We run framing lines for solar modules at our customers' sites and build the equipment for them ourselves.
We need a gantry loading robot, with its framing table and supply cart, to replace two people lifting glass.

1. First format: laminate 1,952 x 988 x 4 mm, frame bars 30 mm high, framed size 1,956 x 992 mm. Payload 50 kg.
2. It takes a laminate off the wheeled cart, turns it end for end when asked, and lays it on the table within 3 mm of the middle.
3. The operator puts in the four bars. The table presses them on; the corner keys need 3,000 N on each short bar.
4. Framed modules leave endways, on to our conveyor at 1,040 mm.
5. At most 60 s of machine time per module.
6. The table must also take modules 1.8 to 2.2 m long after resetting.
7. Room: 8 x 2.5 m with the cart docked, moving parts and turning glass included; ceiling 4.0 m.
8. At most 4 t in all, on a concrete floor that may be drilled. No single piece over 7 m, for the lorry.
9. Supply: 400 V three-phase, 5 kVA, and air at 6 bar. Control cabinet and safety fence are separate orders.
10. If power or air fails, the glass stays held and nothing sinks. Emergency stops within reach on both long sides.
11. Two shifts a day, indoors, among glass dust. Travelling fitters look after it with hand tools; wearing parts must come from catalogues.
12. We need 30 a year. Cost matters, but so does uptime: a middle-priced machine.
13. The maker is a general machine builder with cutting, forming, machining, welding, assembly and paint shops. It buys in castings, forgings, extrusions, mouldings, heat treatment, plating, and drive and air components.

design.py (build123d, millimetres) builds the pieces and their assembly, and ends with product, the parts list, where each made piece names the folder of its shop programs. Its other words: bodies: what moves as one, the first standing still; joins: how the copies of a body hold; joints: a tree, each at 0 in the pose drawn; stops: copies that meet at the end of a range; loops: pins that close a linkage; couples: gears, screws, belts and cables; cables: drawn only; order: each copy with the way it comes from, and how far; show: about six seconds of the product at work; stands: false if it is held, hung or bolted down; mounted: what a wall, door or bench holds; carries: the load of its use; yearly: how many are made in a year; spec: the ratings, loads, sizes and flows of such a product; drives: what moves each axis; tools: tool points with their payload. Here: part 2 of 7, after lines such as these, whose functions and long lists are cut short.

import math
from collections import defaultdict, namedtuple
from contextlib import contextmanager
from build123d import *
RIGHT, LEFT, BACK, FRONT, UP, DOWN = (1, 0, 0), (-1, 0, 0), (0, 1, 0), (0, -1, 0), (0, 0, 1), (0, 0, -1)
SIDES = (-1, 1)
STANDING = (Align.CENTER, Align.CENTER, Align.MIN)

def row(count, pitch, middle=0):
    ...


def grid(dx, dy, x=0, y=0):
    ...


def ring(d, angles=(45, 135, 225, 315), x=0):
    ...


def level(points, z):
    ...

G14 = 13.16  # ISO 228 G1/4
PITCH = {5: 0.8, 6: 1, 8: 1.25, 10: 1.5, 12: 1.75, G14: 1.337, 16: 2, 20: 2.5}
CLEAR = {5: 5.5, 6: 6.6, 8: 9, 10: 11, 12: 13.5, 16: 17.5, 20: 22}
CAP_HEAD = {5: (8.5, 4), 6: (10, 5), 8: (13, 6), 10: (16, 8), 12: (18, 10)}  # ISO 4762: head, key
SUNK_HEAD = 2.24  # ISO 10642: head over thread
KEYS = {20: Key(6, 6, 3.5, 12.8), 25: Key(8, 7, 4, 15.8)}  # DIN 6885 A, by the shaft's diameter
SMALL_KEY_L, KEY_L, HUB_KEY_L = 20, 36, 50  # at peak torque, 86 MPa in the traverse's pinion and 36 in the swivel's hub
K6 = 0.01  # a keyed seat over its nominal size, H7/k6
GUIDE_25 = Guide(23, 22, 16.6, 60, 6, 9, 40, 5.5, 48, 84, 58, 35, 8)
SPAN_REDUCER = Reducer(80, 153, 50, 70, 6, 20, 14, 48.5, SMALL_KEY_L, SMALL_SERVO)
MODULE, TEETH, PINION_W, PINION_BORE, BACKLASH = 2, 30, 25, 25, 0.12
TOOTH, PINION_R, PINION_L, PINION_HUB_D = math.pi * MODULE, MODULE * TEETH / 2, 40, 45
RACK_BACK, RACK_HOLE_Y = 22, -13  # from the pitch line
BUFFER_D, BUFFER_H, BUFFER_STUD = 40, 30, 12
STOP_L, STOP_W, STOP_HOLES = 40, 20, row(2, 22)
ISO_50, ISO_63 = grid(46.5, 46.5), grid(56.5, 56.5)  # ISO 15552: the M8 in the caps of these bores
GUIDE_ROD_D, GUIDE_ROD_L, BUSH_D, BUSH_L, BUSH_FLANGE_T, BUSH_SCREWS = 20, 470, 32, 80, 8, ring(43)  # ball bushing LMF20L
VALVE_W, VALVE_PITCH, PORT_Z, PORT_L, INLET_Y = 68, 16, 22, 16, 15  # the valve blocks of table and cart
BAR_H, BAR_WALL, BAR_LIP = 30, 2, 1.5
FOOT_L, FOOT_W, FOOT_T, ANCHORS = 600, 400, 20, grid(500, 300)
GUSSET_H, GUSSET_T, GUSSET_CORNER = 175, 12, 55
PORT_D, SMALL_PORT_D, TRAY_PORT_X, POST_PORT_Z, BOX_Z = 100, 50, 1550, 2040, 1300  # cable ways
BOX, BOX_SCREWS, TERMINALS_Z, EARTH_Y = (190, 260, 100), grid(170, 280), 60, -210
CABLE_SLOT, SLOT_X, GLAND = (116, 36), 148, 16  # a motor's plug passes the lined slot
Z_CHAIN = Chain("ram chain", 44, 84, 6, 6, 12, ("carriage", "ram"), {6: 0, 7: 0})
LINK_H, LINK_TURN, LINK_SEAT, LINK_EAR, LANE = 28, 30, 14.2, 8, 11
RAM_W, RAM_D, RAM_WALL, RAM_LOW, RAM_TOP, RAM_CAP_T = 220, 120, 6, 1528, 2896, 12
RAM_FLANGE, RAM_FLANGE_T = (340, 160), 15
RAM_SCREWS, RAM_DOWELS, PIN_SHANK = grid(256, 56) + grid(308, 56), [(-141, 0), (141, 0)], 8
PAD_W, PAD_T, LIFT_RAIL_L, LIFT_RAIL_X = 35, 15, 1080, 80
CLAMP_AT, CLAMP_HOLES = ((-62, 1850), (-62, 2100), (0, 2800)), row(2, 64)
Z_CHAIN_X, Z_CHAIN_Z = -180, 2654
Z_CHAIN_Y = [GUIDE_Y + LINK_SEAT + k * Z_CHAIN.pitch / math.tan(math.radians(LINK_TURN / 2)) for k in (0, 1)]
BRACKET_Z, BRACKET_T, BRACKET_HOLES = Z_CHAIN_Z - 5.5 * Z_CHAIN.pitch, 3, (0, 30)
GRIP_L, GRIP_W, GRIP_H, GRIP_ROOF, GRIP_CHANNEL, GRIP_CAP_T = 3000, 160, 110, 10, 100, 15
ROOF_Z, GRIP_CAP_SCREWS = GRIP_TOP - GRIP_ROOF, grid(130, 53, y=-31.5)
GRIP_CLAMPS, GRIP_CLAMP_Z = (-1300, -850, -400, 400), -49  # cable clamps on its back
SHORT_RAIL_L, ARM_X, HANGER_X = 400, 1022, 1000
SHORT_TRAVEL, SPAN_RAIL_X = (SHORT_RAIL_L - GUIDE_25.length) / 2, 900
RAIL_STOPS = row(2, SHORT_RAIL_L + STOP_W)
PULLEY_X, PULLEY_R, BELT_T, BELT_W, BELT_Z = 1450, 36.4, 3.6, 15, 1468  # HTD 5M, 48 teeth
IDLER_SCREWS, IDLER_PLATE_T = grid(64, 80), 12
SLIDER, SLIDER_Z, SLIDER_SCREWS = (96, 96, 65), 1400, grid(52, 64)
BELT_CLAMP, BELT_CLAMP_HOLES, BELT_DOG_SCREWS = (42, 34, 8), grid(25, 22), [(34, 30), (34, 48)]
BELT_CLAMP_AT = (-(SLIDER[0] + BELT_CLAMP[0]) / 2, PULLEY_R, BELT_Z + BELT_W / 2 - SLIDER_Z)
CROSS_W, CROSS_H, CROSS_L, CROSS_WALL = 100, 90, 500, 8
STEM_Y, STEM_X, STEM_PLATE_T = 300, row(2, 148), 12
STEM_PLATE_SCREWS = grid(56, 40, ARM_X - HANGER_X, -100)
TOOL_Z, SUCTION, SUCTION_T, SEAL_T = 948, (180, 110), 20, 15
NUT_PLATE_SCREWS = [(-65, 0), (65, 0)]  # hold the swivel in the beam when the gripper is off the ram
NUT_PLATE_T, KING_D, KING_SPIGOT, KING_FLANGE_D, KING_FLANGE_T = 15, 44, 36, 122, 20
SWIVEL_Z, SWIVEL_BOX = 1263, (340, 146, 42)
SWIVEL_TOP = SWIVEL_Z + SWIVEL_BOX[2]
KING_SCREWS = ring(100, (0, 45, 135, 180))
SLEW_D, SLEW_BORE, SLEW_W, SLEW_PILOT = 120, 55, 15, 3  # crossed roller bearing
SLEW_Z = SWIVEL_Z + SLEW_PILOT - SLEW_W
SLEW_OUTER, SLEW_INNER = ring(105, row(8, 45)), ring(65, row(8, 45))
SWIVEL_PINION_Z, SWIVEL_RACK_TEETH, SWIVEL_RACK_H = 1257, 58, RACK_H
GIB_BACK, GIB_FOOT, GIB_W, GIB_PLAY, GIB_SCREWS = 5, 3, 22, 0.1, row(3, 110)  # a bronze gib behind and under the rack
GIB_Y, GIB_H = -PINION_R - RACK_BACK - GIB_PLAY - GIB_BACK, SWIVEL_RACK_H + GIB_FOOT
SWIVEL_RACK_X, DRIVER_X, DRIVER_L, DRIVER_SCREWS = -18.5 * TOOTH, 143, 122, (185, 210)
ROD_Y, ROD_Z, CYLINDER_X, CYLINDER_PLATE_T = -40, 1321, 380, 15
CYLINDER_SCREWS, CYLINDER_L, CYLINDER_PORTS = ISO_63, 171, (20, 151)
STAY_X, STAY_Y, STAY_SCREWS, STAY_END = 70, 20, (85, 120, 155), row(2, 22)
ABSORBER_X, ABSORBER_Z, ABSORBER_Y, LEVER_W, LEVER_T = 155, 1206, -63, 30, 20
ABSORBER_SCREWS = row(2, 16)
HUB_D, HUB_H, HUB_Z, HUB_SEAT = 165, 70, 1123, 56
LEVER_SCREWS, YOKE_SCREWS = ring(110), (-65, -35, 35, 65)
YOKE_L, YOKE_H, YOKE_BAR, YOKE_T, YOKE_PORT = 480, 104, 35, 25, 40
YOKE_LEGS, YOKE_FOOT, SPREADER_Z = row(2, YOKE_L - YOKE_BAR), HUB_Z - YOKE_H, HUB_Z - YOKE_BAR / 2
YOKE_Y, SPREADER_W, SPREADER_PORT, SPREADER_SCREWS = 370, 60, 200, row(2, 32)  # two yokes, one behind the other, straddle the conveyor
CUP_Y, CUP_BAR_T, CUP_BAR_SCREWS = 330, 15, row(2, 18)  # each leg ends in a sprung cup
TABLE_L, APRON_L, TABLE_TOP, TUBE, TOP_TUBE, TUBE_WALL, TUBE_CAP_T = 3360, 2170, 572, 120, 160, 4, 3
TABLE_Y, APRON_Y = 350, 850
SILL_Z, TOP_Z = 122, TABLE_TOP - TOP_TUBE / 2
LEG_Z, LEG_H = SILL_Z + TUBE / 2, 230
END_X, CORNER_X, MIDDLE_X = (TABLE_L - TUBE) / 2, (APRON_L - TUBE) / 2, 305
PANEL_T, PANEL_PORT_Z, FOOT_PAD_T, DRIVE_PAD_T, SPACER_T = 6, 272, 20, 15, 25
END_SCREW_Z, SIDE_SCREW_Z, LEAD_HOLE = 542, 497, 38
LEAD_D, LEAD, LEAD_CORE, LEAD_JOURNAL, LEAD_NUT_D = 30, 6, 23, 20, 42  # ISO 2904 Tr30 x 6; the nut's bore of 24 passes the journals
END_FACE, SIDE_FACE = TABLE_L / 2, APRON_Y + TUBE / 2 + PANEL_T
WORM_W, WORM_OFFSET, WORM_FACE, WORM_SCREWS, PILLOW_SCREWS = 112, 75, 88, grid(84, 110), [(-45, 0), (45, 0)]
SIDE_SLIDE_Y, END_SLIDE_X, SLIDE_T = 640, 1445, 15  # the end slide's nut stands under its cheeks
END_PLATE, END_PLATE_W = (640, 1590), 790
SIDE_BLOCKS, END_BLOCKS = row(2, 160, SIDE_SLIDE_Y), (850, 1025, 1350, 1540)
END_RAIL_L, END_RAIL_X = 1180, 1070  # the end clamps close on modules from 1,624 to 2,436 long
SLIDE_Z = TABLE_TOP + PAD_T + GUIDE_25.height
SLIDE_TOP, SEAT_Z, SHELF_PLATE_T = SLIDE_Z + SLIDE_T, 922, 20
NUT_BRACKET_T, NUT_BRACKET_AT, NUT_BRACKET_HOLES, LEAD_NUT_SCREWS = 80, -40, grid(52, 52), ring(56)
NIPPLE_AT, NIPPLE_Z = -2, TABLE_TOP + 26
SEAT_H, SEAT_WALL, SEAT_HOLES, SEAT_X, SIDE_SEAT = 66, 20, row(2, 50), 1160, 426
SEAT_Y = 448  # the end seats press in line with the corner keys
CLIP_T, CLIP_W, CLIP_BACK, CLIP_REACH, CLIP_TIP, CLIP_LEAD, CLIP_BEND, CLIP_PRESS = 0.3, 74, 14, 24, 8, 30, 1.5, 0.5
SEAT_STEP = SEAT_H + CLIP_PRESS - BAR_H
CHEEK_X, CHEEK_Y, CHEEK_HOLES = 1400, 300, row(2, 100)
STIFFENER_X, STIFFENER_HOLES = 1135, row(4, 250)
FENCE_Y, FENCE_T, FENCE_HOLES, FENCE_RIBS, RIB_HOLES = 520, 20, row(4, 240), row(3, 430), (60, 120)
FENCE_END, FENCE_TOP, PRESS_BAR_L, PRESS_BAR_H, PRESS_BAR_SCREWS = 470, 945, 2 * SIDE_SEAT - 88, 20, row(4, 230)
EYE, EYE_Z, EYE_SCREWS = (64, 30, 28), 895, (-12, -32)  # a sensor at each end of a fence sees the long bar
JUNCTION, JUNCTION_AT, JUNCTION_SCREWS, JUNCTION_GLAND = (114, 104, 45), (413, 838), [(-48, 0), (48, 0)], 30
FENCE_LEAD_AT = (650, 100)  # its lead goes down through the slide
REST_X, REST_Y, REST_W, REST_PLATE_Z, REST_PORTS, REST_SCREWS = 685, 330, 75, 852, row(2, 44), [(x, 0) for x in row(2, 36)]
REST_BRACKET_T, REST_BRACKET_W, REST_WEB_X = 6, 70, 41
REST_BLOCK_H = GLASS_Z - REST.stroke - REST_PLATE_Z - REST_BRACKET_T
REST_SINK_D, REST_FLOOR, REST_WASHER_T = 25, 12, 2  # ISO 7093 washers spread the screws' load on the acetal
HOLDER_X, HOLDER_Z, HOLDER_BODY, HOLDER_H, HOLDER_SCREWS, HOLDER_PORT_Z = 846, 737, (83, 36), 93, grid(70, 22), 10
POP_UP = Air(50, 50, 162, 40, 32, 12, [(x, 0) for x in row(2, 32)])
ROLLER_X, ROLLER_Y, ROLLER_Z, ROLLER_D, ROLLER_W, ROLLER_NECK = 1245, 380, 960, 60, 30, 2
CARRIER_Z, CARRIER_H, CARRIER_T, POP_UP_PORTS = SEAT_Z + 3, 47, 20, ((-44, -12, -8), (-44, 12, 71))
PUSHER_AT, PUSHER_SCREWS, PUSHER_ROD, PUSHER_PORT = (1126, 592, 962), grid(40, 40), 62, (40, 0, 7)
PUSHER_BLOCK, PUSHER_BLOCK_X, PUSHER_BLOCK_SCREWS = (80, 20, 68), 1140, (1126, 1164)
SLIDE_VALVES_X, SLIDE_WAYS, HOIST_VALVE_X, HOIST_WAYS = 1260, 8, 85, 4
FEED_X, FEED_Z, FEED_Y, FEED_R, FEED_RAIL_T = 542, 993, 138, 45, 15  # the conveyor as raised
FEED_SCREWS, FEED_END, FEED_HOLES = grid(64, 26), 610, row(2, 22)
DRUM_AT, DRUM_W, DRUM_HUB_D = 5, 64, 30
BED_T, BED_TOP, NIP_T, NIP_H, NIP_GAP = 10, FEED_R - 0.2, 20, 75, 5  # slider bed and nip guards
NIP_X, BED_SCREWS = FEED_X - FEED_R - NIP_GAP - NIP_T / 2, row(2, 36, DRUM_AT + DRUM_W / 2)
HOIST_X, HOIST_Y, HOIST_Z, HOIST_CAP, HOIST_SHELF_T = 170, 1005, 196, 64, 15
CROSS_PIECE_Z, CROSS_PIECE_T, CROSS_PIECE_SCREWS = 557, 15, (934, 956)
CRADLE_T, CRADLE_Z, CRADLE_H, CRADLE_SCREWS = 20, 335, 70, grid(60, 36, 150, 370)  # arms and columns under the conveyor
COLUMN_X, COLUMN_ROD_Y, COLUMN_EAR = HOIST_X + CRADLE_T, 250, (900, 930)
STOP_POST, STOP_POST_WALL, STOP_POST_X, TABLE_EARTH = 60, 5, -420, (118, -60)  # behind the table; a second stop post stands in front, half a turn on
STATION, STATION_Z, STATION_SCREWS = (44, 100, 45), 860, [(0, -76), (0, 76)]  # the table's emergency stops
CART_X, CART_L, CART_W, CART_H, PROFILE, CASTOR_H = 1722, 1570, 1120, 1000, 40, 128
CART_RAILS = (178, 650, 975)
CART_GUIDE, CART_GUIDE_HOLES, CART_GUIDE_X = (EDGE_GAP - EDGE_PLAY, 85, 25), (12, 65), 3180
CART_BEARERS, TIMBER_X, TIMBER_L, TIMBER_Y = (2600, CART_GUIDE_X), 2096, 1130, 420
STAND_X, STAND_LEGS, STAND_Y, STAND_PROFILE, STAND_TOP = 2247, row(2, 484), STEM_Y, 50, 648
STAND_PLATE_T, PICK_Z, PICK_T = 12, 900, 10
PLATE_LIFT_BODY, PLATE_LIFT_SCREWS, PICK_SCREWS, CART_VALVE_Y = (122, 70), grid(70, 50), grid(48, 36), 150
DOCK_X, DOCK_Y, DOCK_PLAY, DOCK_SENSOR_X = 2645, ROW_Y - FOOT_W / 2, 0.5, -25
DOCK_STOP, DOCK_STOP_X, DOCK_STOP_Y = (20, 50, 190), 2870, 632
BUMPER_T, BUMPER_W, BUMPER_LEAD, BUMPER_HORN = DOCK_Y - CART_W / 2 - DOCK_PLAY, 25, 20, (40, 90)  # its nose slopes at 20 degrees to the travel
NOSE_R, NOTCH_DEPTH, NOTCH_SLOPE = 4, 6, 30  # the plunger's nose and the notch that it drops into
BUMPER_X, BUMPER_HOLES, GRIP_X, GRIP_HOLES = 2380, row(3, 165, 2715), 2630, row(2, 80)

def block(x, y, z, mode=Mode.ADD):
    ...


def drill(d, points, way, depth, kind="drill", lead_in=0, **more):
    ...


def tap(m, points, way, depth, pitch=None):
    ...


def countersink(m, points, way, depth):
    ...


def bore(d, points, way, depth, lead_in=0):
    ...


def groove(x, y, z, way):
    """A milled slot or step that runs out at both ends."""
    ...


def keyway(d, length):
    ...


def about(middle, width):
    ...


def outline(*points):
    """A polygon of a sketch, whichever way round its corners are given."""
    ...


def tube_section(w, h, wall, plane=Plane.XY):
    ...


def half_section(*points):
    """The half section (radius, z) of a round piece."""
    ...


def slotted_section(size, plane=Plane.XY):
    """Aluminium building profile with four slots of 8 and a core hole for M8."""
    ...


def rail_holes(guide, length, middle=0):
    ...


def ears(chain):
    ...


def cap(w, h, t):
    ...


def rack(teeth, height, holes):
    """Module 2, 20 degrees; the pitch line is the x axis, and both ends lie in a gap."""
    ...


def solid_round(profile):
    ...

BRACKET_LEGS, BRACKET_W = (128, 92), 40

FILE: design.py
def make_chain_bracket():
    """An angle from the ram's side to the chain's moving end; the origin is its outer corner."""
    corner = Z_CHAIN_Y[1] + LINK_SEAT + BRACKET_T
    with BuildPart() as bracket:
        with BuildSketch() as angle:
            outline((0, 0), (-BRACKET_LEGS[0], 0), (-BRACKET_LEGS[0], -BRACKET_T), (-BRACKET_T, -BRACKET_T), (-BRACKET_T, -BRACKET_LEGS[1]), (0, -BRACKET_LEGS[1]))
            fillet(angle.vertices().sort_by_distance((-BRACKET_T, -BRACKET_T))[0], BRACKET_T)
            fillet(angle.vertices().sort_by_distance((0, 0))[0], 2 * BRACKET_T)
        extrude(amount=BRACKET_W / 2, both=True)
        drill(CLEAR[6], [(0, y - corner, 0) for y in BRACKET_HOLES], LEFT, BRACKET_T)
        drill(CLEAR[6], [(Z_CHAIN_X + RAM_W / 2 + x, 0, 0) for x in ears(Z_CHAIN)], FRONT, BRACKET_T)
    return bracket.part


# ======== Gripper
def grip_section():
    """An extruded channel, open below, with two cells and a sight line in each side."""
    with BuildSketch(Plane.YZ) as section:
        Rectangle(GRIP_W, GRIP_H, align=(Align.CENTER, Align.MAX))
        chamfer(section.vertices(), 3)
        with Locations((0, -GRIP_ROOF)):
            Rectangle(GRIP_CHANNEL, GRIP_H, align=(Align.CENTER, Align.MAX), mode=Mode.SUBTRACT)
        with Locations(*grid(130, 52, y=-58)):
            Rectangle(20, 42, mode=Mode.SUBTRACT)
        with Locations((-GRIP_W / 2, -58), (GRIP_W / 2, -58)):
            Rectangle(6, 6, mode=Mode.SUBTRACT)
    return section.sketch


def make_gripper_beam():
    with BuildPart() as beam:
        extrude(grip_section(), GRIP_L / 2, both=True)
        drill(CLEAR[12], level(RAM_SCREWS, 0), DOWN, GRIP_ROOF)
        drill(10, level(RAM_DOWELS, 0), DOWN, GRIP_ROOF, "ream")
        drill(CLEAR[8], level(NUT_PLATE_SCREWS, 0), DOWN, GRIP_ROOF)
        drill(SPAN_REDUCER.spigot + 0.5, [(-PULLEY_X, 0, 0)], DOWN, GRIP_ROOF)
        drill(CLEAR[6], level(ring(SPAN_REDUCER.circle, x=-PULLEY_X), 0), DOWN, GRIP_ROOF)
        tap(5, [(x, GRIP_W / 2, GRIP_CLAMP_Z + z) for x in GRIP_CLAMPS for z in CLAMP_HOLES], FRONT, 5)
        drill(40, [(PULLEY_X, 0, 0)], DOWN, GRIP_ROOF)
        tap(8, [(PULLEY_X + x, y, 0) for x, y in IDLER_SCREWS], DOWN, GRIP_ROOF)
        for s in SIDES:
            tap(6, [(x, 0, 0) for x in rail_holes(GUIDE_25, SHORT_RAIL_L, s * SPAN_RAIL_X)], DOWN, GRIP_ROOF)
            tap(5, [(s * SPAN_RAIL_X + x, y, 0) for x in RAIL_STOPS for y in STOP_HOLES], DOWN, GRIP_ROOF)
            tap(5, [(s * GRIP_L / 2, y, z) for y, z in GRIP_CAP_SCREWS], (-s, 0, 0), 12)
    return beam.part


def make_gripper_cap():
    with BuildPart() as plate:
        with BuildSketch():
            RectangleRounded(GRIP_W, GRIP_H, 4, align=(Align.CENTER, Align.MAX))
        extrude(amount=GRIP_CAP_T)
        drill(CLEAR[5], level(GRIP_CAP_SCREWS, GRIP_CAP_T), DOWN, GRIP_CAP_T)
    return plate.part


def make_idler_plate():
    with BuildPart() as plate:
        with BuildSketch():
            RectangleRounded(120, 120, 6)
            with Locations(*IDLER_SCREWS):  # slots to tension the belt
                SlotOverall(20, CLEAR[8], mode=Mode.SUBTRACT)
        extrude(amount=IDLER_PLATE_T)
        tap(12, [(0, 0, IDLER_PLATE_T)], DOWN, IDLER_PLATE_T)
    return plate.part


def make_slider():
    length, _, top = SLIDER
    seat, holes = ROOF_Z - GUIDE_25.height - SLIDER_Z, grid(GUIDE_25.holes, GUIDE_25.holes)
    with BuildPart() as slider:  # hangs under a block
        Box(*SLIDER, align=STANDING)
        groove(about(0, length), about(0, GUIDE_25.width + 2), (seat, top), DOWN)
        bore(11, level(holes, 0), UP, 9)
        drill(CLEAR[6], level(holes, seat), DOWN, seat - 9)
        tap(8, level(SLIDER_SCREWS, 0), UP, 16)
        tap(6, [(-length / 2, y, z) for y, z in BELT_DOG_SCREWS], RIGHT, 16)
    return slider.part


def make_belt_dog():
    """A toothed plate clamps the belt to it on the bench; two screws then tie it to the slider."""
    (x, inside, z), outside = BELT_CLAMP_AT, SLIDER[1] / 2
    length, (low, high) = about(x, BELT_CLAMP[0]), about(z, BELT_CLAMP[1] + 3)
    with BuildPart() as dog:
        block(length, (22, outside), (20, high))
        groove(length, (22, inside + BELT_T), (low, high), DOWN)
        drill(CLEAR[6], [(length[0], *p) for p in BELT_DOG_SCREWS], RIGHT, BELT_CLAMP[0])
        tap(5, [(x + u, outside, z + v) for u, v in BELT_CLAMP_HOLES], FRONT, outside - inside - BELT_T)
    return dog.part


def make_cross_arm():
    with BuildPart() as arm:
        extrude(tube_section(CROSS_W, CROSS_H, CROSS_WALL, Plane.XZ), CROSS_L / 2, both=True)
        drill(CLEAR[8], level(SLIDER_SCREWS, CROSS_H / 2), DOWN, CROSS_WALL)
        drill(15, level(SLIDER_SCREWS, -CROSS_H / 2), UP, CROSS_WALL)  # for the screws' heads and the driver
        for s in SIDES:
            tap(6, [(HANGER_X - ARM_X + x, s * (STEM_Y + y), -CROSS_H / 2) for x, y in STEM_PLATE_SCREWS], UP, CROSS_WALL)
    return arm.part


def make_stem_plate():
    x = ARM_X - HANGER_X
    with BuildPart() as plate:
        with BuildSketch() as blank:
            outline((-96, 24), (96, 24), (96, -24), (x + 45, -70), (x + 45, -135), (x - 45, -135), (x - 45, -70), (-96, -24))
            fillet(blank.vertices(), 8)
        extrude(amount=STEM_PLATE_T)
        drill(CLEAR[6], level(STEM_PLATE_SCREWS, STEM_PLATE_T), DOWN, STEM_PLATE_T)
        tap(20, [(u, 0, STEM_PLATE_T) for u in STEM_X], DOWN, STEM_PLATE_T, pitch=1.5)
    return plate.part


def make_suction_plate():
    with BuildPart() as plate:
        with BuildSketch():
            RectangleRounded(*SUCTION, 15)
        extrude(amount=SUCTION_T)
        tap(G14, [(STEM_X[0], 0, SUCTION_T)], DOWN, SUCTION_T)  # the vacuum comes down this stem
        tap(G14, [(STEM_X[1], 0, SUCTION_T)], DOWN, 9)
    return plate.part


def make_suction_seal():
    with BuildPart() as seal:
        with BuildSketch():
            RectangleRounded(*SUCTION, 15)
            RectangleRounded(SUCTION[0] - 20, SUCTION[1] - 20, 5, mode=Mode.SUBTRACT)
        extrude(amount=SEAL_T)
    return seal.part


def make_nut_plate():
    with BuildPart() as plate:  # inside the gripper beam
        with BuildSketch():
            RectangleRounded(RAM_FLANGE[0], GRIP_CHANNEL - 4, 8)
            Circle(KING_SPIGOT / 2, mode=Mode.SUBTRACT)
        extrude(amount=NUT_PLATE_T)
        tap(12, level(RAM_SCREWS, NUT_PLATE_T), DOWN, NUT_PLATE_T)
        tap(8, level(NUT_PLATE_SCREWS, NUT_PLATE_T), DOWN, NUT_PLATE_T)
        for d, at in zip((10, PIN_SHANK), level(RAM_DOWELS, NUT_PLATE_T)):
            drill(d, [at], DOWN, NUT_PLATE_T, "ream")
    return plate.part


KING_L = ROOF_Z - NUT_PLATE_T - SWIVEL_TOP - KING_FLANGE_T
KING_END = [(KING_SPIGOT / 2 - 1.2, -6), (KING_SPIGOT / 2 - 0.2, -5), (KING_SPIGOT / 2 - 0.2, 0), (KING_D / 2, 0)]
SWIVEL_POST = KING_END + [(r, KING_L - z) for r, z in KING_END[::-1]]


def make_swivel_post():
    with BuildPart() as king:
        revolve(solid_round(SWIVEL_POST))
    return king.part


def make_swivel_flange():
    with BuildPart() as flange:
        with BuildSketch():
            Circle(KING_FLANGE_D / 2)
            Circle(KING_SPIGOT / 2, mode=Mode.SUBTRACT)
        extrude(amount=KING_FLANGE_T)
        drill(CLEAR[8], level(KING_SCREWS, KING_FLANGE_T), DOWN, KING_FLANGE_T)
    return flange.part


def make_swivel_housing():
    length, width, top = SWIVEL_BOX
    floor = top - GIB_H - GIB_PLAY
    with BuildPart() as housing:
        Box(*SWIVEL_BOX, align=STANDING)
        bore(SLEW_D, [(0, 0, 0)], UP, SLEW_PILOT, lead_in=0.5)
        bore(90, [(0, 0, SLEW_PILOT)], UP, 2)  # clears the inner ring
        bore(68, [(0, 0, SLEW_PILOT + 2)], UP, top - SLEW_PILOT - 2)  # the pinion's room
        groove(about(0, length), (GIB_Y, -PINION_R + MODULE + 0.3), (floor, top), DOWN)
        countersink(5, [(x, -width / 2, floor + GIB_H / 2) for x in GIB_SCREWS], BACK, width / 2 + GIB_Y)
        tap(5, level(SLEW_OUTER, SLEW_PILOT), UP, 7.6)
        tap(8, level(KING_SCREWS + [(x, STAY_Y) for x in STAY_SCREWS], top), DOWN, 18)
        drill(CLEAR[6], [(s * ABSORBER_X + u, ABSORBER_Y, top) for s in SIDES for u in ABSORBER_SCREWS], DOWN, top)
    return housing.part


SHAFT_SEAT, SHAFT_FOOT = SWIVEL_PINION_Z - SLEW_Z, HUB_Z + HUB_H - SLEW_Z
SHAFT_ENDS, SHAFT_FIT = (SHAFT_FOOT - HUB_SEAT + 0.5, SHAFT_SEAT + PINION_L - 0.5), (PINION_BORE + K6) / 2
SHAFT_KEYS = ((SHAFT_FOOT - HUB_SEAT / 2, HUB_KEY_L), (SHAFT_SEAT + PINION_L / 2, KEY_L))
SWIVEL_SHAFT = [(SHAFT_FIT - 0.8, SHAFT_ENDS[0]), (SHAFT_FIT, SHAFT_ENDS[0] + 0.8), (SHAFT_FIT, SHAFT_FOOT), (24, SHAFT_FOOT), (24, -10), (40, -10), (40, 0),
                (SLEW_BORE / 2 - 0.02, 0), (SLEW_BORE / 2 - 0.02, SHAFT_SEAT - 1), (SLEW_BORE / 2 - 1, SHAFT_SEAT), (SHAFT_FIT, SHAFT_SEAT), (SHAFT_FIT, SHAFT_ENDS[1] - 0.8), (SHAFT_FIT - 0.8, SHAFT_ENDS[1])]


def keyseat(d, z, length):
    with BuildSketch(Plane.YZ.offset(d / 2 - KEYS[d].seat)) as seat, Locations((0, z)):
        SlotOverall(length, KEYS[d].width, rotation=90)
    return seat.sketch


def make_swivel_shaft():
    with BuildPart() as shaft:
        revolve(solid_round(SWIVEL_SHAFT))
        for z, length in SHAFT_KEYS:
            extrude(keyseat(PINION_BORE, z, length), KEYS[PINION_BORE].seat, mode=Mode.SUBTRACT)
        drill(CLEAR[5], level(SLEW_INNER, -10), UP, 10)
        tap(8, [(0, 0, SHAFT_ENDS[0])], UP, 16)
        tap(8, [(0, 0, SHAFT_ENDS[1])], DOWN, 16)
    return shaft.part


def make_swivel_rack():
    return rack(SWIVEL_RACK_TEETH, SWIVEL_RACK_H, [x - SWIVEL_RACK_X for x in DRIVER_SCREWS])


def make_rack_gib():
    """Bears the rack, and the 600 N with which the teeth push it back, at 0.17 MPa."""
    length = about(0, SWIVEL_BOX[0] - 80)
    with BuildPart() as gib:
        block(length, (0, GIB_W), (0, GIB_H))
        groove(length, (GIB_BACK, GIB_W), (GIB_FOOT, GIB_H + 1), FRONT)
        tap(5, [(x, 0, GIB_H / 2) for x in GIB_SCREWS], BACK, GIB_BACK)
    return gib.part


def make_rack_driver():
    with BuildPart() as driver:
        block((0, DRIVER_L), about(0, RACK_BACK + MODULE), (0, 70))
        tap(6, [(x - DRIVER_X, RACK_HOLE_Y - PINION_R - ROD_Y, 0) for x in DRIVER_SCREWS], UP, 17)
        tap(16, [(DRIVER_L, 0, ROD_Z - SWIVEL_TOP + 0.1)], LEFT, 28, pitch=1.5)
    return driver.part


def make_cylinder_stay():
    length = CYLINDER_X - CYLINDER_PLATE_T - STAY_X
    with BuildPart() as stay:
        block((0, length), about(0, 40), (0, 30))
        drill(CLEAR[8], [(x - STAY_X, 0, 30) for x in STAY_SCREWS], DOWN, 30)
        tap(8, [(length, y, ROD_Z - SWIVEL_TOP) for y in STAY_END], LEFT, 18)
    return stay.part


def make_cylinder_plate():
    with BuildPart() as plate:
        with BuildSketch():
            with Locations((22, 0)):
                RectangleRounded(124, 78, 5)
            Circle(22.75, mode=Mode.SUBTRACT)  # the collar of an ISO 15552 cylinder
        extrude(amount=CYLINDER_PLATE_T)
        drill(CLEAR[8], level(CYLINDER_SCREWS + [(STAY_Y - ROD_Y + y, 0) for y in STAY_END], CYLINDER_PLATE_T), DOWN, CYLINDER_PLATE_T)
    return plate.part


def make_absorber_bracket():
    with BuildPart() as bracket:
        block(about(0, 30), about(0, 20), (-75, 0))
        tap(6, [(x, 0, 0) for x in ABSORBER_SCREWS], DOWN, 17)
        tap(20, [(0, -10, ABSORBER_Z - SWIVEL_Z)], BACK, 20, pitch=1.5)
    return bracket.part


def make_stop_lever():
    with BuildPart() as lever:
        with BuildSketch():
            Circle(68)
            with Locations(((ABSORBER_X + 15) / 2, 0)):
                RectangleRounded(ABSORBER_X + 15, LEVER_W, 3)
            Circle(26, mode=Mode.SUBTRACT)
        extrude(amount=LEVER_T)
        drill(CLEAR[8], level(LEVER_SCREWS, LEVER_T), DOWN, LEVER_T)
    return lever.part


HUB = [(HUB_D / 2 - 2, 0), (HUB_D / 2, 2), (HUB_D / 2, HUB_H - 4), (HUB_D / 2 - 4, HUB_H)]
HUB_BORE = [(21, 0), (20, 1), (20, HUB_H - HUB_SEAT), (PINION_BORE / 2, HUB_H - HUB_SEAT), (PINION_BORE / 2, HUB_H - 0.8), (PINION_BORE / 2 + 0.8, HUB_H)]


def make_swivel_hub():
    with BuildPart() as hub:
        revolve(half_section(*HUB, *HUB_BORE[::-1]))
        keyway(PINION_BORE, HUB_H)
        tap(8, level(LEVER_SCREWS, HUB_H), DOWN, 18)
        tap(10, [(0, y, 0) for y in YOKE_SCREWS], UP, 23)
    return hub.part


def make_yoke():
    with BuildPart() as yoke:
        with BuildSketch() as arch:
            Rectangle(YOKE_L, YOKE_H, align=(Align.CENTER, Align.MIN))
            fillet(arch.vertices().group_by(Axis.Y)[-1], 15)
            RectangleRounded(YOKE_L - 2 * YOKE_BAR, 2 * (YOKE_H - YOKE_BAR), 13, mode=Mode.SUBTRACT)
        extrude(amount=YOKE_T)
        drill(CLEAR[8], [(x, YOKE_H - YOKE_BAR / 2, 0) for x in SPREADER_SCREWS], UP, YOKE_T)
        tap(6, [(x + u, 0, YOKE_T / 2) for x in YOKE_LEGS for u in CUP_BAR_SCREWS], BACK, 13)
    return yoke.part


def make_spreader():
    end = YOKE_Y - YOKE_T / 2
    with BuildPart() as bar:
        Box(SPREADER_W, 2 * end, YOKE_BAR)
        drill(CLEAR[10], [(0, y, YOKE_BAR / 2) for y in YOKE_SCREWS], DOWN, YOKE_BAR)
        drill(6, [(SPREADER_W / 2, s * SPREADER_PORT, 0) for s in SIDES], LEFT, SPREADER_W)  # the vacuum passes to the left cups
        for s in SIDES:
            tap(8, [(x, s * end, 0) for x in SPREADER_SCREWS], (0, -s, 0), 23)
            tap(G14, [(s * SPREADER_W / 2, y, 0) for y in row(2, 2 * SPREADER_PORT)], (-s, 0, 0), 10)
    return bar.part


def make_cup_bar():
    leg = YOKE_Y - CUP_Y
    with BuildPart() as bar:
        block(about(0, YOKE_BAR), (-20, leg + YOKE_T / 2), (-CUP_BAR_T, 0))
        countersink(6, [(x, leg, -CUP_BAR_T) for x in CUP_BAR_SCREWS], UP, CUP_BAR_T)
        tap(16, [(0, 0, 0)], DOWN, CUP_BAR_T, pitch=1)
    return bar.part


# ======== Framing table
def table_tube(length, height=TUBE):
    with BuildPart() as tube:
        extrude(tube_section(TUBE, height, TUBE_WALL, Plane.YZ), length / 2, both=True)
        drill(6, [(length / 8, 0, -height / 2)], UP, TUBE_WALL)  # vent
    return tube.part


def top_beam(length, screw_z):
    with BuildPart() as beam:
        add(table_tube(length, TOP_TUBE))
        for s in SIDES:
            drill(LEAD_HOLE, [(0, s * TUBE / 2, screw_z - TOP_Z)], (0, -s, 0), TUBE_WALL)
    return beam.part


def sill(length):
    with BuildPart() as beam:
        add(table_tube(length))
        drill(20, [(x, 0, -TUBE / 2) for x in row(2, length - TUBE)], UP, TUBE_WALL)
    return beam.part


def make_table_beam():
    return top_beam(TABLE_L, SIDE_SCREW_Z)


def make_apron_beam():
    return top_beam(APRON_L, SIDE_SCREW_Z)


def make_table_cross_beam():
    return top_beam(2 * TABLE_Y - TUBE, END_SCREW_Z)


def make_table_sill():
    return sill(TABLE_L)


def make_apron_sill():
    return sill(APRON_L)


def make_outrigger():
    return table_tube(APRON_Y - TABLE_Y - TUBE, TOP_TUBE)


def make_table_spine():
    with BuildPart() as spine:
        add(table_tube(TABLE_L))
        tap(5, [(HOIST_VALVE_X + x, -y, -TUBE / 2) for x, y in valve_screws(HOIST_WAYS)], UP, TUBE_WALL)
    return spine.part


def make_table_leg():
    return table_tube(LEG_H)


def make_top_tube_cap():
    return cap(TUBE - TUBE_WALL, TOP_TUBE - TUBE_WALL, TUBE_CAP_T)


def make_sill_cap():
    return cap(TUBE - TUBE_WALL, TUBE - TUBE_WALL, TUBE_CAP_T)


def make_foot_pad():
    with BuildPart() as pad:
        Box(80, 80, FOOT_PAD_T, align=STANDING)
        tap(16, [(0, 0, FOOT_PAD_T)], DOWN, FOOT_PAD_T)
    return pad.part


def table_panel(port_x, port_d):
    low, high = SILL_Z - 40 - PANEL_PORT_Z, TABLE_TOP - 15 - PANEL_PORT_Z
    with BuildPart() as panel:
        with BuildSketch():
            with Locations((0, (low + high) / 2)):
                RectangleRounded(2 * MIDDLE_X + 90, high - low, 6)
            with Locations((port_x, 0)):
                Circle(port_d / 2, mode=Mode.SUBTRACT)
            with Locations((0, SIDE_SCREW_Z - PANEL_PORT_Z)):
                Circle(LEAD_HOLE / 2, mode=Mode.SUBTRACT)
            with Locations(*[(s * HOIST_X, HOIST_Z + 6 - PANEL_PORT_Z) for s in SIDES]):  # for a cradle arm and two hoses
                RectangleRounded(52, CRADLE_Z + CRADLE_H - HOIST_Z, 6, align=(Align.CENTER, Align.MIN), mode=Mode.SUBTRACT)
        extrude(amount=PANEL_T)
    return panel.part


def make_front_panel():
    return table_panel(-WORM_OFFSET, SMALL_PORT_D)


def make_rear_panel():
    with BuildPart() as panel:
        add(table_panel(0, PORT_D))
        tap(6, level(BOX_SCREWS + [TABLE_EARTH], PANEL_T), DOWN, PANEL_T)
    return panel.part


def make_table_pad(rail=SHORT_RAIL_L):
    with BuildPart() as pad:
        Box(rail + 2 * STOP_W, 50, PAD_T, align=STANDING)
        tap(6, [(x, 0, PAD_T) for x in rail_holes(GUIDE_25, rail)], DOWN, PAD_T)
        tap(5, [(x, y, PAD_T) for x in row(2, rail + STOP_W) for y in STOP_HOLES], DOWN, PAD_T)
    return pad.part


def make_end_rail_pad():
    return make_table_pad(END_RAIL_L)


def make_drive_pad():
    with BuildPart() as pad:
        with BuildSketch():
            RectangleRounded(130, 136, 6)
            Circle(LEAD_HOLE / 2, mode=Mode.SUBTRACT)
        extrude(amount=DRIVE_PAD_T)
        tap(8, level(WORM_SCREWS, DRIVE_PAD_T), DOWN, DRIVE_PAD_T)
        tap(10, level(PILLOW_SCREWS, DRIVE_PAD_T), DOWN, DRIVE_PAD_T)
    return pad.part


def make_gearbox_spacer():
    with BuildPart() as spacer:
        with BuildSketch():
            with Locations((28, 20)):
                RectangleRounded(180, 170, 20)
            Circle(LEAD_HOLE / 2, mode=Mode.SUBTRACT)
        extrude(amount=SPACER_T)
        drill(CLEAR[8], level(WORM_SCREWS, SPACER_T), DOWN, SPACER_T)
    return spacer.part


def block_screws(blocks, track, middle=0):
    return [p for x in blocks for s in SIDES for p in grid(GUIDE_25.holes, GUIDE_25.holes, x - middle, s * track)]


def slide_holes(blocks, track, middle):
    """Holes of a clamp slide for its blocks and its nut bracket."""
    drill(CLEAR[6], level(block_screws(blocks, track, middle), SLIDE_T), DOWN, SLIDE_T)
    drill(CLEAR[10], [(NUT_BRACKET_AT + x, y, SLIDE_T) for x, y in NUT_BRACKET_HOLES], DOWN, SLIDE_T)


def valve_length(ways):
    return ways * VALVE_PITCH + 12


def valve_screws(ways):
    """Two M5 in opposite corners of a valve block that has so many ports on each side."""
    return [(s * (valve_length(ways) / 2 - 6), s * (VALVE_W / 2 - 6)) for s in SIDES]

def make_end_slide():
    def top(points):
        return [(x - END_SLIDE_X, y, SLIDE_T) for x, y in points]

    inner, outer = END_PLATE
    with BuildPart() as slide:
        with BuildSketch(), Locations((-END_SLIDE_X, 0)):
            with Locations(((inner + outer) / 2, 0)):
                RectangleRounded(outer - inner, END_PLATE_W, 10)
            with Locations((930, 0)):
                RectangleRounded(480, 500, 40, mode=Mode.SUBTRACT)
        extrude(amount=SLIDE_T)
        slide_holes(END_BLOCKS, TABLE_Y, END_SLIDE_X)
        drill(CLEAR[12], top((CHEEK_X + u, s * CHEEK_Y) for u in CHEEK_HOLES for s in SIDES), DOWN, SLIDE_T)
        drill(CLEAR[8], top((REST_X + x, s * REST_Y + y) for x, y in ISO_63 for s in SIDES), DOWN, SLIDE_T)
        tap(5, top((SLIDE_VALVES_X + x, y) for x, y in valve_screws(SLIDE_WAYS)), DOWN, SLIDE_T)
    return slide.part


def make_side_slide():
    fence = FENCE_Y - SIDE_SLIDE_Y
    with BuildPart() as slide:
        with BuildSketch():
            RectangleRounded(280, 2 * FENCE_END, 10)
        extrude(amount=SLIDE_T)
        slide_holes(SIDE_BLOCKS, MIDDLE_X, SIDE_SLIDE_Y)
        tap(GLAND, [(FENCE_LEAD_AT[0] - SIDE_SLIDE_Y, FENCE_LEAD_AT[1], SLIDE_T)], DOWN, SLIDE_T, pitch=1.5)
        drill(CLEAR[8], level([(fence, y) for y in FENCE_HOLES] + [(fence + FENCE_T / 2 + RIB_HOLES[1], y) for y in FENCE_RIBS], SLIDE_T), DOWN, SLIDE_T)
    return slide.part


def nut_bracket(drop):
    half, feed = NUT_BRACKET_T / 2, NUT_BRACKET_T / 2 + NIPPLE_AT
    port = [(half, drop + NIPPLE_Z - SLIDE_Z, feed)]
    with BuildPart() as bracket:
        block((-half, half), (-36, drop), (0, NUT_BRACKET_T))
        drill(LEAD_NUT_D + 0.5, [(0, 0, NUT_BRACKET_T)], DOWN, NUT_BRACKET_T)
        tap(6, level(LEAD_NUT_SCREWS, NUT_BRACKET_T), DOWN, 18)
        tap(10, [(x, drop, half + z) for x, z in NUT_BRACKET_HOLES], FRONT, 18)
        tap(G14, port, LEFT, 9)
        drill(5, port, LEFT, half)  # fluid grease runs in, and drips on to the screw beside the nut
        drill(10, [(0, drop, feed)], FRONT, drop - LEAD_D / 2 - 2)
    return bracket.part


def make_end_nut_bracket():
    return nut_bracket(SLIDE_Z - END_SCREW_Z)


def make_side_nut_bracket():
    return nut_bracket(SLIDE_Z - SIDE_SCREW_Z)


def make_clamp_cheek():
    height = SEAT_Z - SHELF_PLATE_T - SLIDE_TOP
    with BuildPart() as cheek:
        Box(150, 25, height, align=STANDING)
        tap(12, [(x, 0, 0) for x in CHEEK_HOLES], UP, 29)
        tap(8, [(x, 0, height) for x in CHEEK_HOLES], DOWN, 23)
    return cheek.part


def make_clamp_shelf():
    def both(points):
        return [(x - SEAT_X, s * y, t) for x, y in points for s in SIDES]

    t, ear = SHELF_PLATE_T, PUSHER_AT[1] + PUSHER_BLOCK[1] + 8
    half = [(316, 440), (125, 440), (24, 540), (24, ear), (-60, ear)]
    with BuildPart() as shelf:
        with BuildSketch() as plan:
            outline(*half, *[(x, -y) for x, y in half[::-1]])
            fillet(plan.vertices(), 8)
            with Locations((160, 0)):
                RectangleRounded(200, 360, 40, mode=Mode.SUBTRACT)
        extrude(amount=t)
        tap(10, both((SEAT_X, SEAT_Y + y) for y in SEAT_HOLES), DOWN, t)
        drill(CLEAR[8], both([(CHEEK_X + u, CHEEK_Y) for u in CHEEK_HOLES] + [(ROLLER_X + x, ROLLER_Y + y) for x, y in ISO_50]), DOWN, t)
        drill(CLEAR[8], [(STIFFENER_X - SEAT_X, y, t) for y in STIFFENER_HOLES], DOWN, t)
        drill(POP_UP.rod + 2, both((ROLLER_X + x, ROLLER_Y) for x, _ in POP_UP.rods), DOWN, t)
        drill(CLEAR[10], both((x, PUSHER_AT[1] + PUSHER_BLOCK[1] / 2) for x in PUSHER_BLOCK_SCREWS), DOWN, t)
    return shelf.part


def make_shelf_stiffener():
    with BuildPart() as tube:
        extrude(tube_section(70, 100, 8, Plane.XZ), 410, both=True)
        tap(8, [(0, y, 50) for y in STIFFENER_HOLES], DOWN, 8)
    return tube.part


def make_frame_seat():
    """Holds a frame bar in its step. Two M10 at 26 kN keep it shut on the fence's edge to 170 N m; the clamp's peak gives 110."""
    with BuildPart() as seat:
        block((-60, 20), about(0, 80), (0, SEAT_H))
        groove((-60, -SEAT_WALL), about(0, 80), (SEAT_STEP, SEAT_H), DOWN)
        drill(CLEAR[10], [(0, y, SEAT_H) for y in SEAT_HOLES], DOWN, SEAT_H)
    return seat.part


def make_seat_clip():
    """A leaf on the seat. The bar is pushed in under its tip, lifts it by CLIP_PRESS and is held down with 17 N."""
    lead = math.radians(CLIP_LEAD)
    outer, inner = (-CLIP_REACH, 0), (CLIP_T * math.tan(lead / 2) - CLIP_REACH, CLIP_T)
    x, z = -CLIP_REACH - CLIP_TIP * math.cos(lead), CLIP_TIP * math.sin(lead)
    with BuildPart() as clip:
        with BuildSketch(Plane.XZ) as leaf:
            outline((CLIP_BACK, 0), outer, (x, z), (x + CLIP_T * math.sin(lead), z + CLIP_T * math.cos(lead)), inner, (CLIP_BACK, CLIP_T))
            for corner, radius in ((inner, CLIP_BEND), (outer, CLIP_BEND + CLIP_T)):
                fillet(leaf.vertices().sort_by_distance(corner)[0], radius)
        extrude(amount=CLIP_W / 2, both=True)
        drill(CLEAR[10], [(0, y, 0) for y in SEAT_HOLES], UP, CLIP_T)
    return clip.part


def make_pusher_block():
    x, _, z = PUSHER_AT
    with BuildPart() as back:
        Box(*PUSHER_BLOCK, align=STANDING)
        drill(CLEAR[5], [(x - PUSHER_BLOCK_X + u, PUSHER_BLOCK[1] / 2, z - SEAT_Z + v) for u, v in PUSHER_SCREWS], FRONT, PUSHER_BLOCK[1])
        tap(10, [(u - PUSHER_BLOCK_X, 0, 0) for u in PUSHER_BLOCK_SCREWS], UP, 23)
    return back.part


def make_roller_carrier():
    """Carries a roller on the two rods of its cylinder. Its horn fends a sagging edge up on to the roller."""
    with BuildPart() as carrier:
        with BuildSketch() as side:
            outline((-27, 0), (35, 0), (35, 40), (72, 40), (72, 0), (92, 0), (92, 56), (27, 62), (27, CARRIER_H), (-27, CARRIER_H))
            fillet(side.vertices(), 3)
        extrude(amount=CARRIER_T)
        drill(CLEAR[6], [(x, CARRIER_H, CARRIER_T / 2) for x, _ in POP_UP.rods], FRONT, CARRIER_H)
        tap(12, [(0, ROLLER_Z - CARRIER_Z, CARRIER_T)], DOWN, CARRIER_T)
    return carrier.part


REST_DROP = HOLDER_Z - REST_BRACKET_T - REST_PLATE_Z
REST_BRACKET = [(-REST_W / 2, 0), (REST_WEB_X, 0), (REST_WEB_X, REST_DROP), (HOLDER_X - REST_X + 46, REST_DROP)]  # the corners of its underside


def make_rest_bracket():
    """Hangs a holder from the head of a rest's cylinder, so that both sink under the conveyor's spindle."""
    t, (start, top, low, end) = REST_BRACKET_T, map(Vector, REST_BRACKET)
    with BuildPart() as bracket:
        with BuildSketch() as side:
            outline(*REST_BRACKET, *[(p.X, p.Y) for p in (end + (0, t), low + (t, t), top + (t, t), start + (0, t))])
            for corner, radius in ((top, t), (top + (t, t), 2 * t), (low, 2 * t), (low + (t, t), t)):
                fillet(side.vertices().sort_by_distance(corner)[0], radius)
        extrude(amount=REST_BRACKET_W / 2, both=True)
        drill(CLEAR[8], [(x, 0, z) for x, z in REST_SCREWS], BACK, t)
        drill(CLEAR[6], [(HOLDER_X - REST_X + x, REST_DROP, z) for x, z in HOLDER_SCREWS], BACK, t)
    return bracket.part


def make_rest_block():
    with BuildPart() as rest:
        Box(REST_W, REST_BRACKET_W, REST_BLOCK_H, align=STANDING)
        bore(REST_SINK_D, level(REST_SCREWS, REST_BLOCK_H), DOWN, REST_BLOCK_H - REST_FLOOR)
        drill(CLEAR[8], level(REST_SCREWS, REST_FLOOR), DOWN, REST_FLOOR)
    return rest.part


def make_side_fence():
    seat, top = SEAT_Z - SLIDE_TOP, FENCE_TOP - SLIDE_TOP
    half = [(FENCE_END, 0), (FENCE_END, seat), (PRESS_BAR_L / 2, seat), (PRESS_BAR_L / 2, top)]
    with BuildPart() as fence:
        with BuildSketch():
            outline(*half, *[(-x, y) for x, y in half[::-1]])
        extrude(amount=FENCE_T)
        tap(8, [(x, 0, FENCE_T / 2) for x in FENCE_HOLES], BACK, 18)
        tap(8, [(x, top, FENCE_T / 2) for x in PRESS_BAR_SCREWS], FRONT, 18)
        tap(10, [(s * SIDE_SEAT + u, seat, FENCE_T / 2) for s in SIDES for u in SEAT_HOLES], FRONT, 25)
        drill(CLEAR[8], [(x, RIB_HOLES[1], FENCE_T) for x in FENCE_RIBS], DOWN, FENCE_T)
        tap(5, [(JUNCTION_AT[0] + u, JUNCTION_AT[1] - SLIDE_TOP + v, FENCE_T) for u, v in JUNCTION_SCREWS], DOWN, FENCE_T)
        for s in SIDES:
            tap(5, [(s * FENCE_END, EYE_Z - SLIDE_TOP + z, FENCE_T / 2) for z in EYE_SCREWS], (-s, 0, 0), 12)
    return fence.part


def make_press_bar():
    """Presses a long frame bar from seat to seat, at the height of the glass."""
    with BuildPart() as bar:
        block((-SEAT_WALL, 15), about(0, PRESS_BAR_L), (0, PRESS_BAR_H))
        countersink(8, [(0, y, PRESS_BAR_H) for y in PRESS_BAR_SCREWS], DOWN, PRESS_BAR_H)
    return bar.part


def make_fence_rib():
    with BuildPart() as rib:
        with BuildSketch():
            outline((0, 0), (170, 0), (170, 30), (30, 140), (0, 140))
        extrude(amount=FENCE_T)
        tap(8, [(RIB_HOLES[1], 0, FENCE_T / 2)], BACK, 18)
        tap(8, [(0, RIB_HOLES[1], FENCE_T / 2)], RIGHT, 18)
    return rib.part


STOP_POST_Z, STOP_POST_TOP = TABLE_TOP - 140, STATION_Z + 100


def make_stop_post():
    with BuildPart() as tube:
        extrude(tube_section(STOP_POST, STOP_POST, STOP_POST_WALL), STOP_POST_TOP - STOP_POST_Z)
        tap(5, [(u, STOP_POST / 2, STATION_Z + v - STOP_POST_Z) for u, v in STATION_SCREWS], FRONT, STOP_POST_WALL)
    return tube.part


# ======== Lifting conveyor
def make_hoist_shelf():
    with BuildPart() as shelf:
        block(about(0, 70), (SIDE_FACE - HOIST_Y, 38), (-HOIST_SHELF_T, 0))
        drill(CLEAR[8], level(ISO_50, 0), DOWN, HOIST_SHELF_T)
    return shelf.part


def make_cross_piece():
    """Ties a cylinder's rod to its cradle arm."""
    with BuildPart() as plate:
        block(about(0, 90), (SIDE_FACE + 6 - HOIST_Y, 25), (0, CROSS_PIECE_T))
        drill(16.5, [(0, 0, 0)], UP, CROSS_PIECE_T)
        drill(CLEAR[8], [(0, y - HOIST_Y, 0) for y in CROSS_PIECE_SCREWS], UP, CROSS_PIECE_T)
    return plate.part


def make_cradle_arm():
    """Reaches from a cross piece, through the panel and under the table's beams, to a column."""
    inner, outer, top = SIDE_FACE + 6, SIDE_FACE + 52, CRADLE_Z + CRADLE_H
    with BuildPart() as arm:
        with BuildSketch() as side:
            outline((100, CRADLE_Z), (outer, CRADLE_Z), (outer, CROSS_PIECE_Z), (inner, CROSS_PIECE_Z), (inner, top), (100, top))
            fillet(side.vertices().filter_by_position(Axis.Y, CRADLE_Z, top), 10)
        extrude(amount=CRADLE_T)
        tap(10, level(CRADLE_SCREWS, CRADLE_T), DOWN, CRADLE_T)
        tap(8, [(y, CROSS_PIECE_Z, CRADLE_T / 2) for y in CROSS_PIECE_SCREWS], FRONT, 23)
    return arm.part


def make_cradle_column():
    """Straddles the table's spine and screw; its ears take two guide rods, and its head both feed rails."""
    low, high = COLUMN_EAR
    half = [(95, 660), (95, CRADLE_Z), (200, CRADLE_Z), (200, low), (COLUMN_ROD_Y + 20, low), (COLUMN_ROD_Y + 20, high), (FEED_Y, high), (FEED_Y, FEED_Z + 22)]
    with BuildPart() as column:
        with BuildSketch() as side:
            outline(*half, *[(-y, z) for y, z in half[::-1]])
            fillet(side.vertices().filter_by_position(Axis.Y, CRADLE_Z, high), 10)
            with Locations((0, 810)):
                RectangleRounded(260, 190, 30, mode=Mode.SUBTRACT)
        extrude(amount=CRADLE_T)
        for s in SIDES:
            drill(CLEAR[10], [(s * y, z, CRADLE_T) for y, z in CRADLE_SCREWS], DOWN, CRADLE_T)
            drill(CLEAR[8], [(s * COLUMN_ROD_Y, high, CRADLE_T / 2)], FRONT, high - low)
            tap(8, [(s * FEED_Y, FEED_Z + z, CRADLE_T / 2) for z in FEED_HOLES], (-s, 0, 0), 23)
    return column.part


def bush_seats(points, t):
    drill(BUSH_D + 1, level(points, t), DOWN, t)
    tap(5, [(x + u, y + v, t) for x, y in points for u, v in BUSH_SCREWS], DOWN, t)


def make_bush_plate():
    with BuildPart() as plate:  # lies across a corner of the table's frame
        block((-35, 85), (-35, 85), (0, PAD_T))
        bush_seats([(0, 0)], PAD_T)
    return plate.part


def feed_rail(drive):
    with BuildPart() as rail:
        Box(2 * FEED_END, 45, FEED_RAIL_T, align=STANDING)
        countersink(8, [(s * COLUMN_X, y, FEED_RAIL_T) for s in SIDES for y in FEED_HOLES], DOWN, FEED_RAIL_T)
        drill(DRUM_HUB_D + 2, [(drive * FEED_X, 0, FEED_RAIL_T)], DOWN, FEED_RAIL_T)
        tap(12, [(-drive * FEED_X, 0, FEED_RAIL_T)], DOWN, FEED_RAIL_T)
        drill(CLEAR[6], [(s * NIP_X, y, FEED_RAIL_T) for s in SIDES for y in FEED_HOLES], DOWN, FEED_RAIL_T)
    return rail.part


def make_feed_rail():
    with BuildPart() as rail:
        add(feed_rail(1))
        countersink(5, [(FEED_X + x, y, FEED_RAIL_T) for x, y in FEED_SCREWS], DOWN, FEED_RAIL_T)
    return rail.part


def make_rear_feed_rail():
    with BuildPart() as rail:
        add(feed_rail(-1))
        tap(10, [(x - FEED_X, y, FEED_RAIL_T) for x, y in PILLOW_SCREWS], DOWN, FEED_RAIL_T)
    return rail.part


def make_nip_guard():
    """Fills the room between the belt's runs beside a drum, and carries the bed."""
    with BuildPart() as guard:
        block(about(0, NIP_T), (BED_TOP - BED_T - NIP_H, BED_TOP - BED_T), (0, DRUM_AT + DRUM_W))
        tap(6, [(0, y, 0) for y in FEED_HOLES], UP, 23)
        tap(5, [(0, BED_TOP - BED_T, z) for z in BED_SCREWS], FRONT, 12)
    return guard.part


def make_feed_bed():
    """Bears the upper run, and as a strut takes the belt's pull off the rail."""
    with BuildPart() as bed:
        block(about(0, 2 * NIP_X + NIP_T), (-BED_T, 0), (DRUM_AT, DRUM_AT + DRUM_W))
        countersink(5, [(s * NIP_X, 0, z) for s in SIDES for z in BED_SCREWS], FRONT, BED_T)
    return bed.part


# ======== Cart
CART_MIDDLE, CART_Y = CART_X + CART_L / 2, (CART_W - PROFILE) / 2
CART_ENDS = row(2, CART_L - PROFILE, CART_MIDDLE)
END_RAILS = [CART_RAILS[0] + PROFILE, CART_RAILS[1] + PROFILE, PICK_Z + PICK_T - PROFILE / 2]  # the top one bears the laminate's end
UPRIGHT_GUIDE_Z = PICK_Z + PICK_T + CART_GUIDE_HOLES[0]


def cart_bar(length, holes=(), way=FRONT):
    with BuildPart() as bar:
        extrude(slotted_section(PROFILE, Plane.YZ), length / 2, both=True)
        for s in SIDES:
            tap(8, [(s * length / 2, 0, 0)], (-s, 0, 0), 23)
        for x in holes:
            drill(CLEAR[8], [(x, -way[1] * PROFILE / 2, -way[2] * PROFILE / 2)], way, PROFILE)
    return bar.part


def make_cart_upright():
    with BuildPart() as bar:
        extrude(slotted_section(PROFILE), CART_H - CASTOR_H)
        tap(12, [(0, 0, 0)], UP, 28)
        drill(CLEAR[8], [(PROFILE / 2, 0, z - CASTOR_H) for z in CART_RAILS], LEFT, PROFILE)
        drill(CLEAR[8], [(0, PROFILE / 2, z - CASTOR_H) for z in END_RAILS + [UPRIGHT_GUIDE_Z]], FRONT, PROFILE)
    return bar.part


def make_cart_low_rail():
    return cart_bar(CART_L - 2 * PROFILE, [STAND_X + x - CART_MIDDLE for x in STAND_LEGS] + [x - CART_MIDDLE for x in BUMPER_HOLES])


def make_cart_middle_rail():
    return cart_bar(CART_L - 2 * PROFILE, [x - CART_MIDDLE for x in CART_BEARERS])


def make_cart_top_rail():
    return cart_bar(CART_L - 2 * PROFILE, [GRIP_X + x - CART_MIDDLE for x in GRIP_HOLES] + [CART_GUIDE_X - CART_MIDDLE])


def make_cart_end_rail():
    return cart_bar(CART_W - 2 * PROFILE, (-STEM_Y, STEM_Y))


def make_cart_bearer():
    return cart_bar(CART_W - 2 * PROFILE, (-STAND_Y, STAND_Y, TIMBER_Y), DOWN)


STAND_LOW = CART_RAILS[0] + PROFILE / 2


def make_stand_leg():
    height = STAND_TOP - STAND_PROFILE - STAND_LOW
    with BuildPart() as leg:
        extrude(slotted_section(STAND_PROFILE), height)
        tap(8, [(0, 0, 0)], UP, 23)
        tap(8, [(0, 0, height)], DOWN, 23)
    return leg.part


def make_stand_rail():
    with BuildPart() as rail:
        extrude(slotted_section(STAND_PROFILE, Plane.YZ), STAND_LEGS[1] + STAND_PROFILE / 2, both=True)
        drill(CLEAR[8], [(x, 0, STAND_PROFILE / 2) for x in STAND_LEGS], DOWN, STAND_PROFILE)
    return rail.part


def make_stand_plate():
    with BuildPart() as plate:
        with BuildSketch():
            RectangleRounded(550, 2 * STAND_Y + 60, 10)
        extrude(amount=STAND_PLATE_T)
        drill(CLEAR[8], level([(x, s * STAND_Y) for x in STAND_LEGS for s in SIDES] + PLATE_LIFT_SCREWS, STAND_PLATE_T), DOWN, STAND_PLATE_T)
        bush_seats([(x, 0) for x in STAND_LEGS], STAND_PLATE_T)
        tap(5, [(x, CART_VALVE_Y + y, STAND_PLATE_T) for x, y in valve_screws(1)], DOWN, STAND_PLATE_T)
    return plate.part


def make_pick_plate():
    with BuildPart() as plate:
        with BuildSketch():
            RectangleRounded(915, 2 * CUP_Y + 60, 20)
            with Locations(*grid(450, 340)):
                RectangleRounded(290, 200, 40, mode=Mode.SUBTRACT)
        extrude(amount=PICK_T)
        countersink(8, level([(x, 0) for x in STAND_LEGS] + PICK_SCREWS, PICK_T), DOWN, PICK_T)
    return plate.part


def make_timber():
    """A rack: the module's two short frame bars ride in its grooves, where wood spares their finish."""
    with BuildPart() as timber:
        block((0, TIMBER_L), about(0, 120), (0, 85))
        for y in row(2, 54):
            groove((0, TIMBER_L), about(y, BAR_H + 4), (85 - BAR_H, 85), DOWN)
        drill(6, [(x - TIMBER_X, 0, 0) for x in CART_BEARERS], UP, 45)
    return timber.part


def make_cart_bumper():
    """Its nose leads into the dock. The plunger bears on the notch's front flank and draws the horn against the stop; a reversed cart meets the stop horn first."""
    nose, horn, screw = BUMPER_X - DOCK_X, DOCK_STOP_X + BUFFER_H - DOCK_X, STAND_X + STAND_LEGS[1] - DOCK_X
    ramp, flank = BUMPER_T / math.tan(math.radians(BUMPER_LEAD)), NOTCH_DEPTH / math.tan(math.radians(NOTCH_SLOPE))
    notch, tail = -NOSE_R / math.sin(math.radians(NOTCH_SLOPE)), horn + BUMPER_HORN[0]
    with BuildPart() as bumper:
        with BuildSketch() as plan:
            outline((nose, 0), (nose + ramp, BUMPER_T), (notch, BUMPER_T), (notch + flank, BUMPER_T - NOTCH_DEPTH), (notch + 2 * flank, BUMPER_T),
                    (horn, BUMPER_T), (horn, BUMPER_HORN[1]), (tail, BUMPER_HORN[1]), (tail, 0))
            fillet(plan.vertices().group_by(Axis.Y)[-1] + plan.vertices().group_by(Axis.X)[0], 3)
            with Locations((screw, 0)):  # over a screw's head
                RectangleRounded(30, 24, 3, mode=Mode.SUBTRACT)
        extrude(amount=BUMPER_W)
        tap(8, [(x - DOCK_X, 0, BUMPER_W / 2) for x in BUMPER_HOLES], BACK, 25)
        drill(8, [(DOCK_SENSOR_X, BUMPER_T, BUMPER_W / 2)], FRONT, 23, "tap", (SUNK_HEAD - 1) * 4, pitch=PITCH[8])  # a steel screw's head is the sensor's target
    return bumper.part


def make_cart_guide():
    """Locates an edge of the laminate, with a lead-in from above."""
    t, h, w = CART_GUIDE
    with BuildPart() as guide:
        with BuildSketch():
            outline((0, 0), (t, 0), (t, h - 30), (t - 9, h), (0, h))
        extrude(amount=w)
        tap(8, [(0, y, w / 2) for y in CART_GUIDE_HOLES], RIGHT, t)
    return guide.part


def make_cart_grip():
    with BuildPart() as grip:
        Box(120, 35, 25, align=STANDING)
        tap(8, [(x, 0, 0) for x in GRIP_HOLES], UP, 25)
    return grip.part


def make_dock_plate():
    """Guides the cart's bumper between the right posts, and carries the plunger that locates it."""
    with BuildPart() as plate:
        with BuildSketch():
            outline((-40, 0), (40, 0), (40, GUSSET_H - 15), (25, GUSSET_H), (-25, GUSSET_H), (-40, GUSSET_H - 15))
        extrude(amount=GUSSET_T)
        tap(16, [(0, CART_RAILS[0] - FOOT_T, GUSSET_T)], DOWN, GUSSET_T, pitch=1.5)
        tap(12, [(DOCK_SENSOR_X, CART_RAILS[0] - FOOT_T, GUSSET_T)], DOWN, GUSSET_T, pitch=1)
    return plate.part


def make_dock_stop():
    t, w, h = DOCK_STOP
    with BuildPart() as stop:
        block((-t, 0), about(0, w), (0, h))
        tap(8, [(0, 0, CART_RAILS[0] - FOOT_T)], LEFT, t)
    return stop.part


# ======== Bought parts
def hexagon(flats, z=0):
    with BuildSketch(Plane.XY.offset(z)) as section:
        RegularPolygon(flats / 2, 6, major_radius=False)
    return section.sketch


def make_screw(m, length):
    head, key = CAP_HEAD[m]
    with BuildPart() as screw:
        revolve(solid_round([(m / 2, -length), (m / 2, 0), (head / 2, 0), (head / 2, m)]))
        extrude(hexagon(key, m), -0.55 * m, mode=Mode.SUBTRACT)
    return screw.part


def make_sunk_screw(m, length):
    head = SUNK_HEAD * m / 2
    with BuildPart() as screw:
        revolve(solid_round([(m / 2, -length), (m / 2, m / 2 - head), (head, 0)]))
        extrude(hexagon(CAP_HEAD[m][1] - 1), -0.4 * m, mode=Mode.SUBTRACT)
    return screw.part
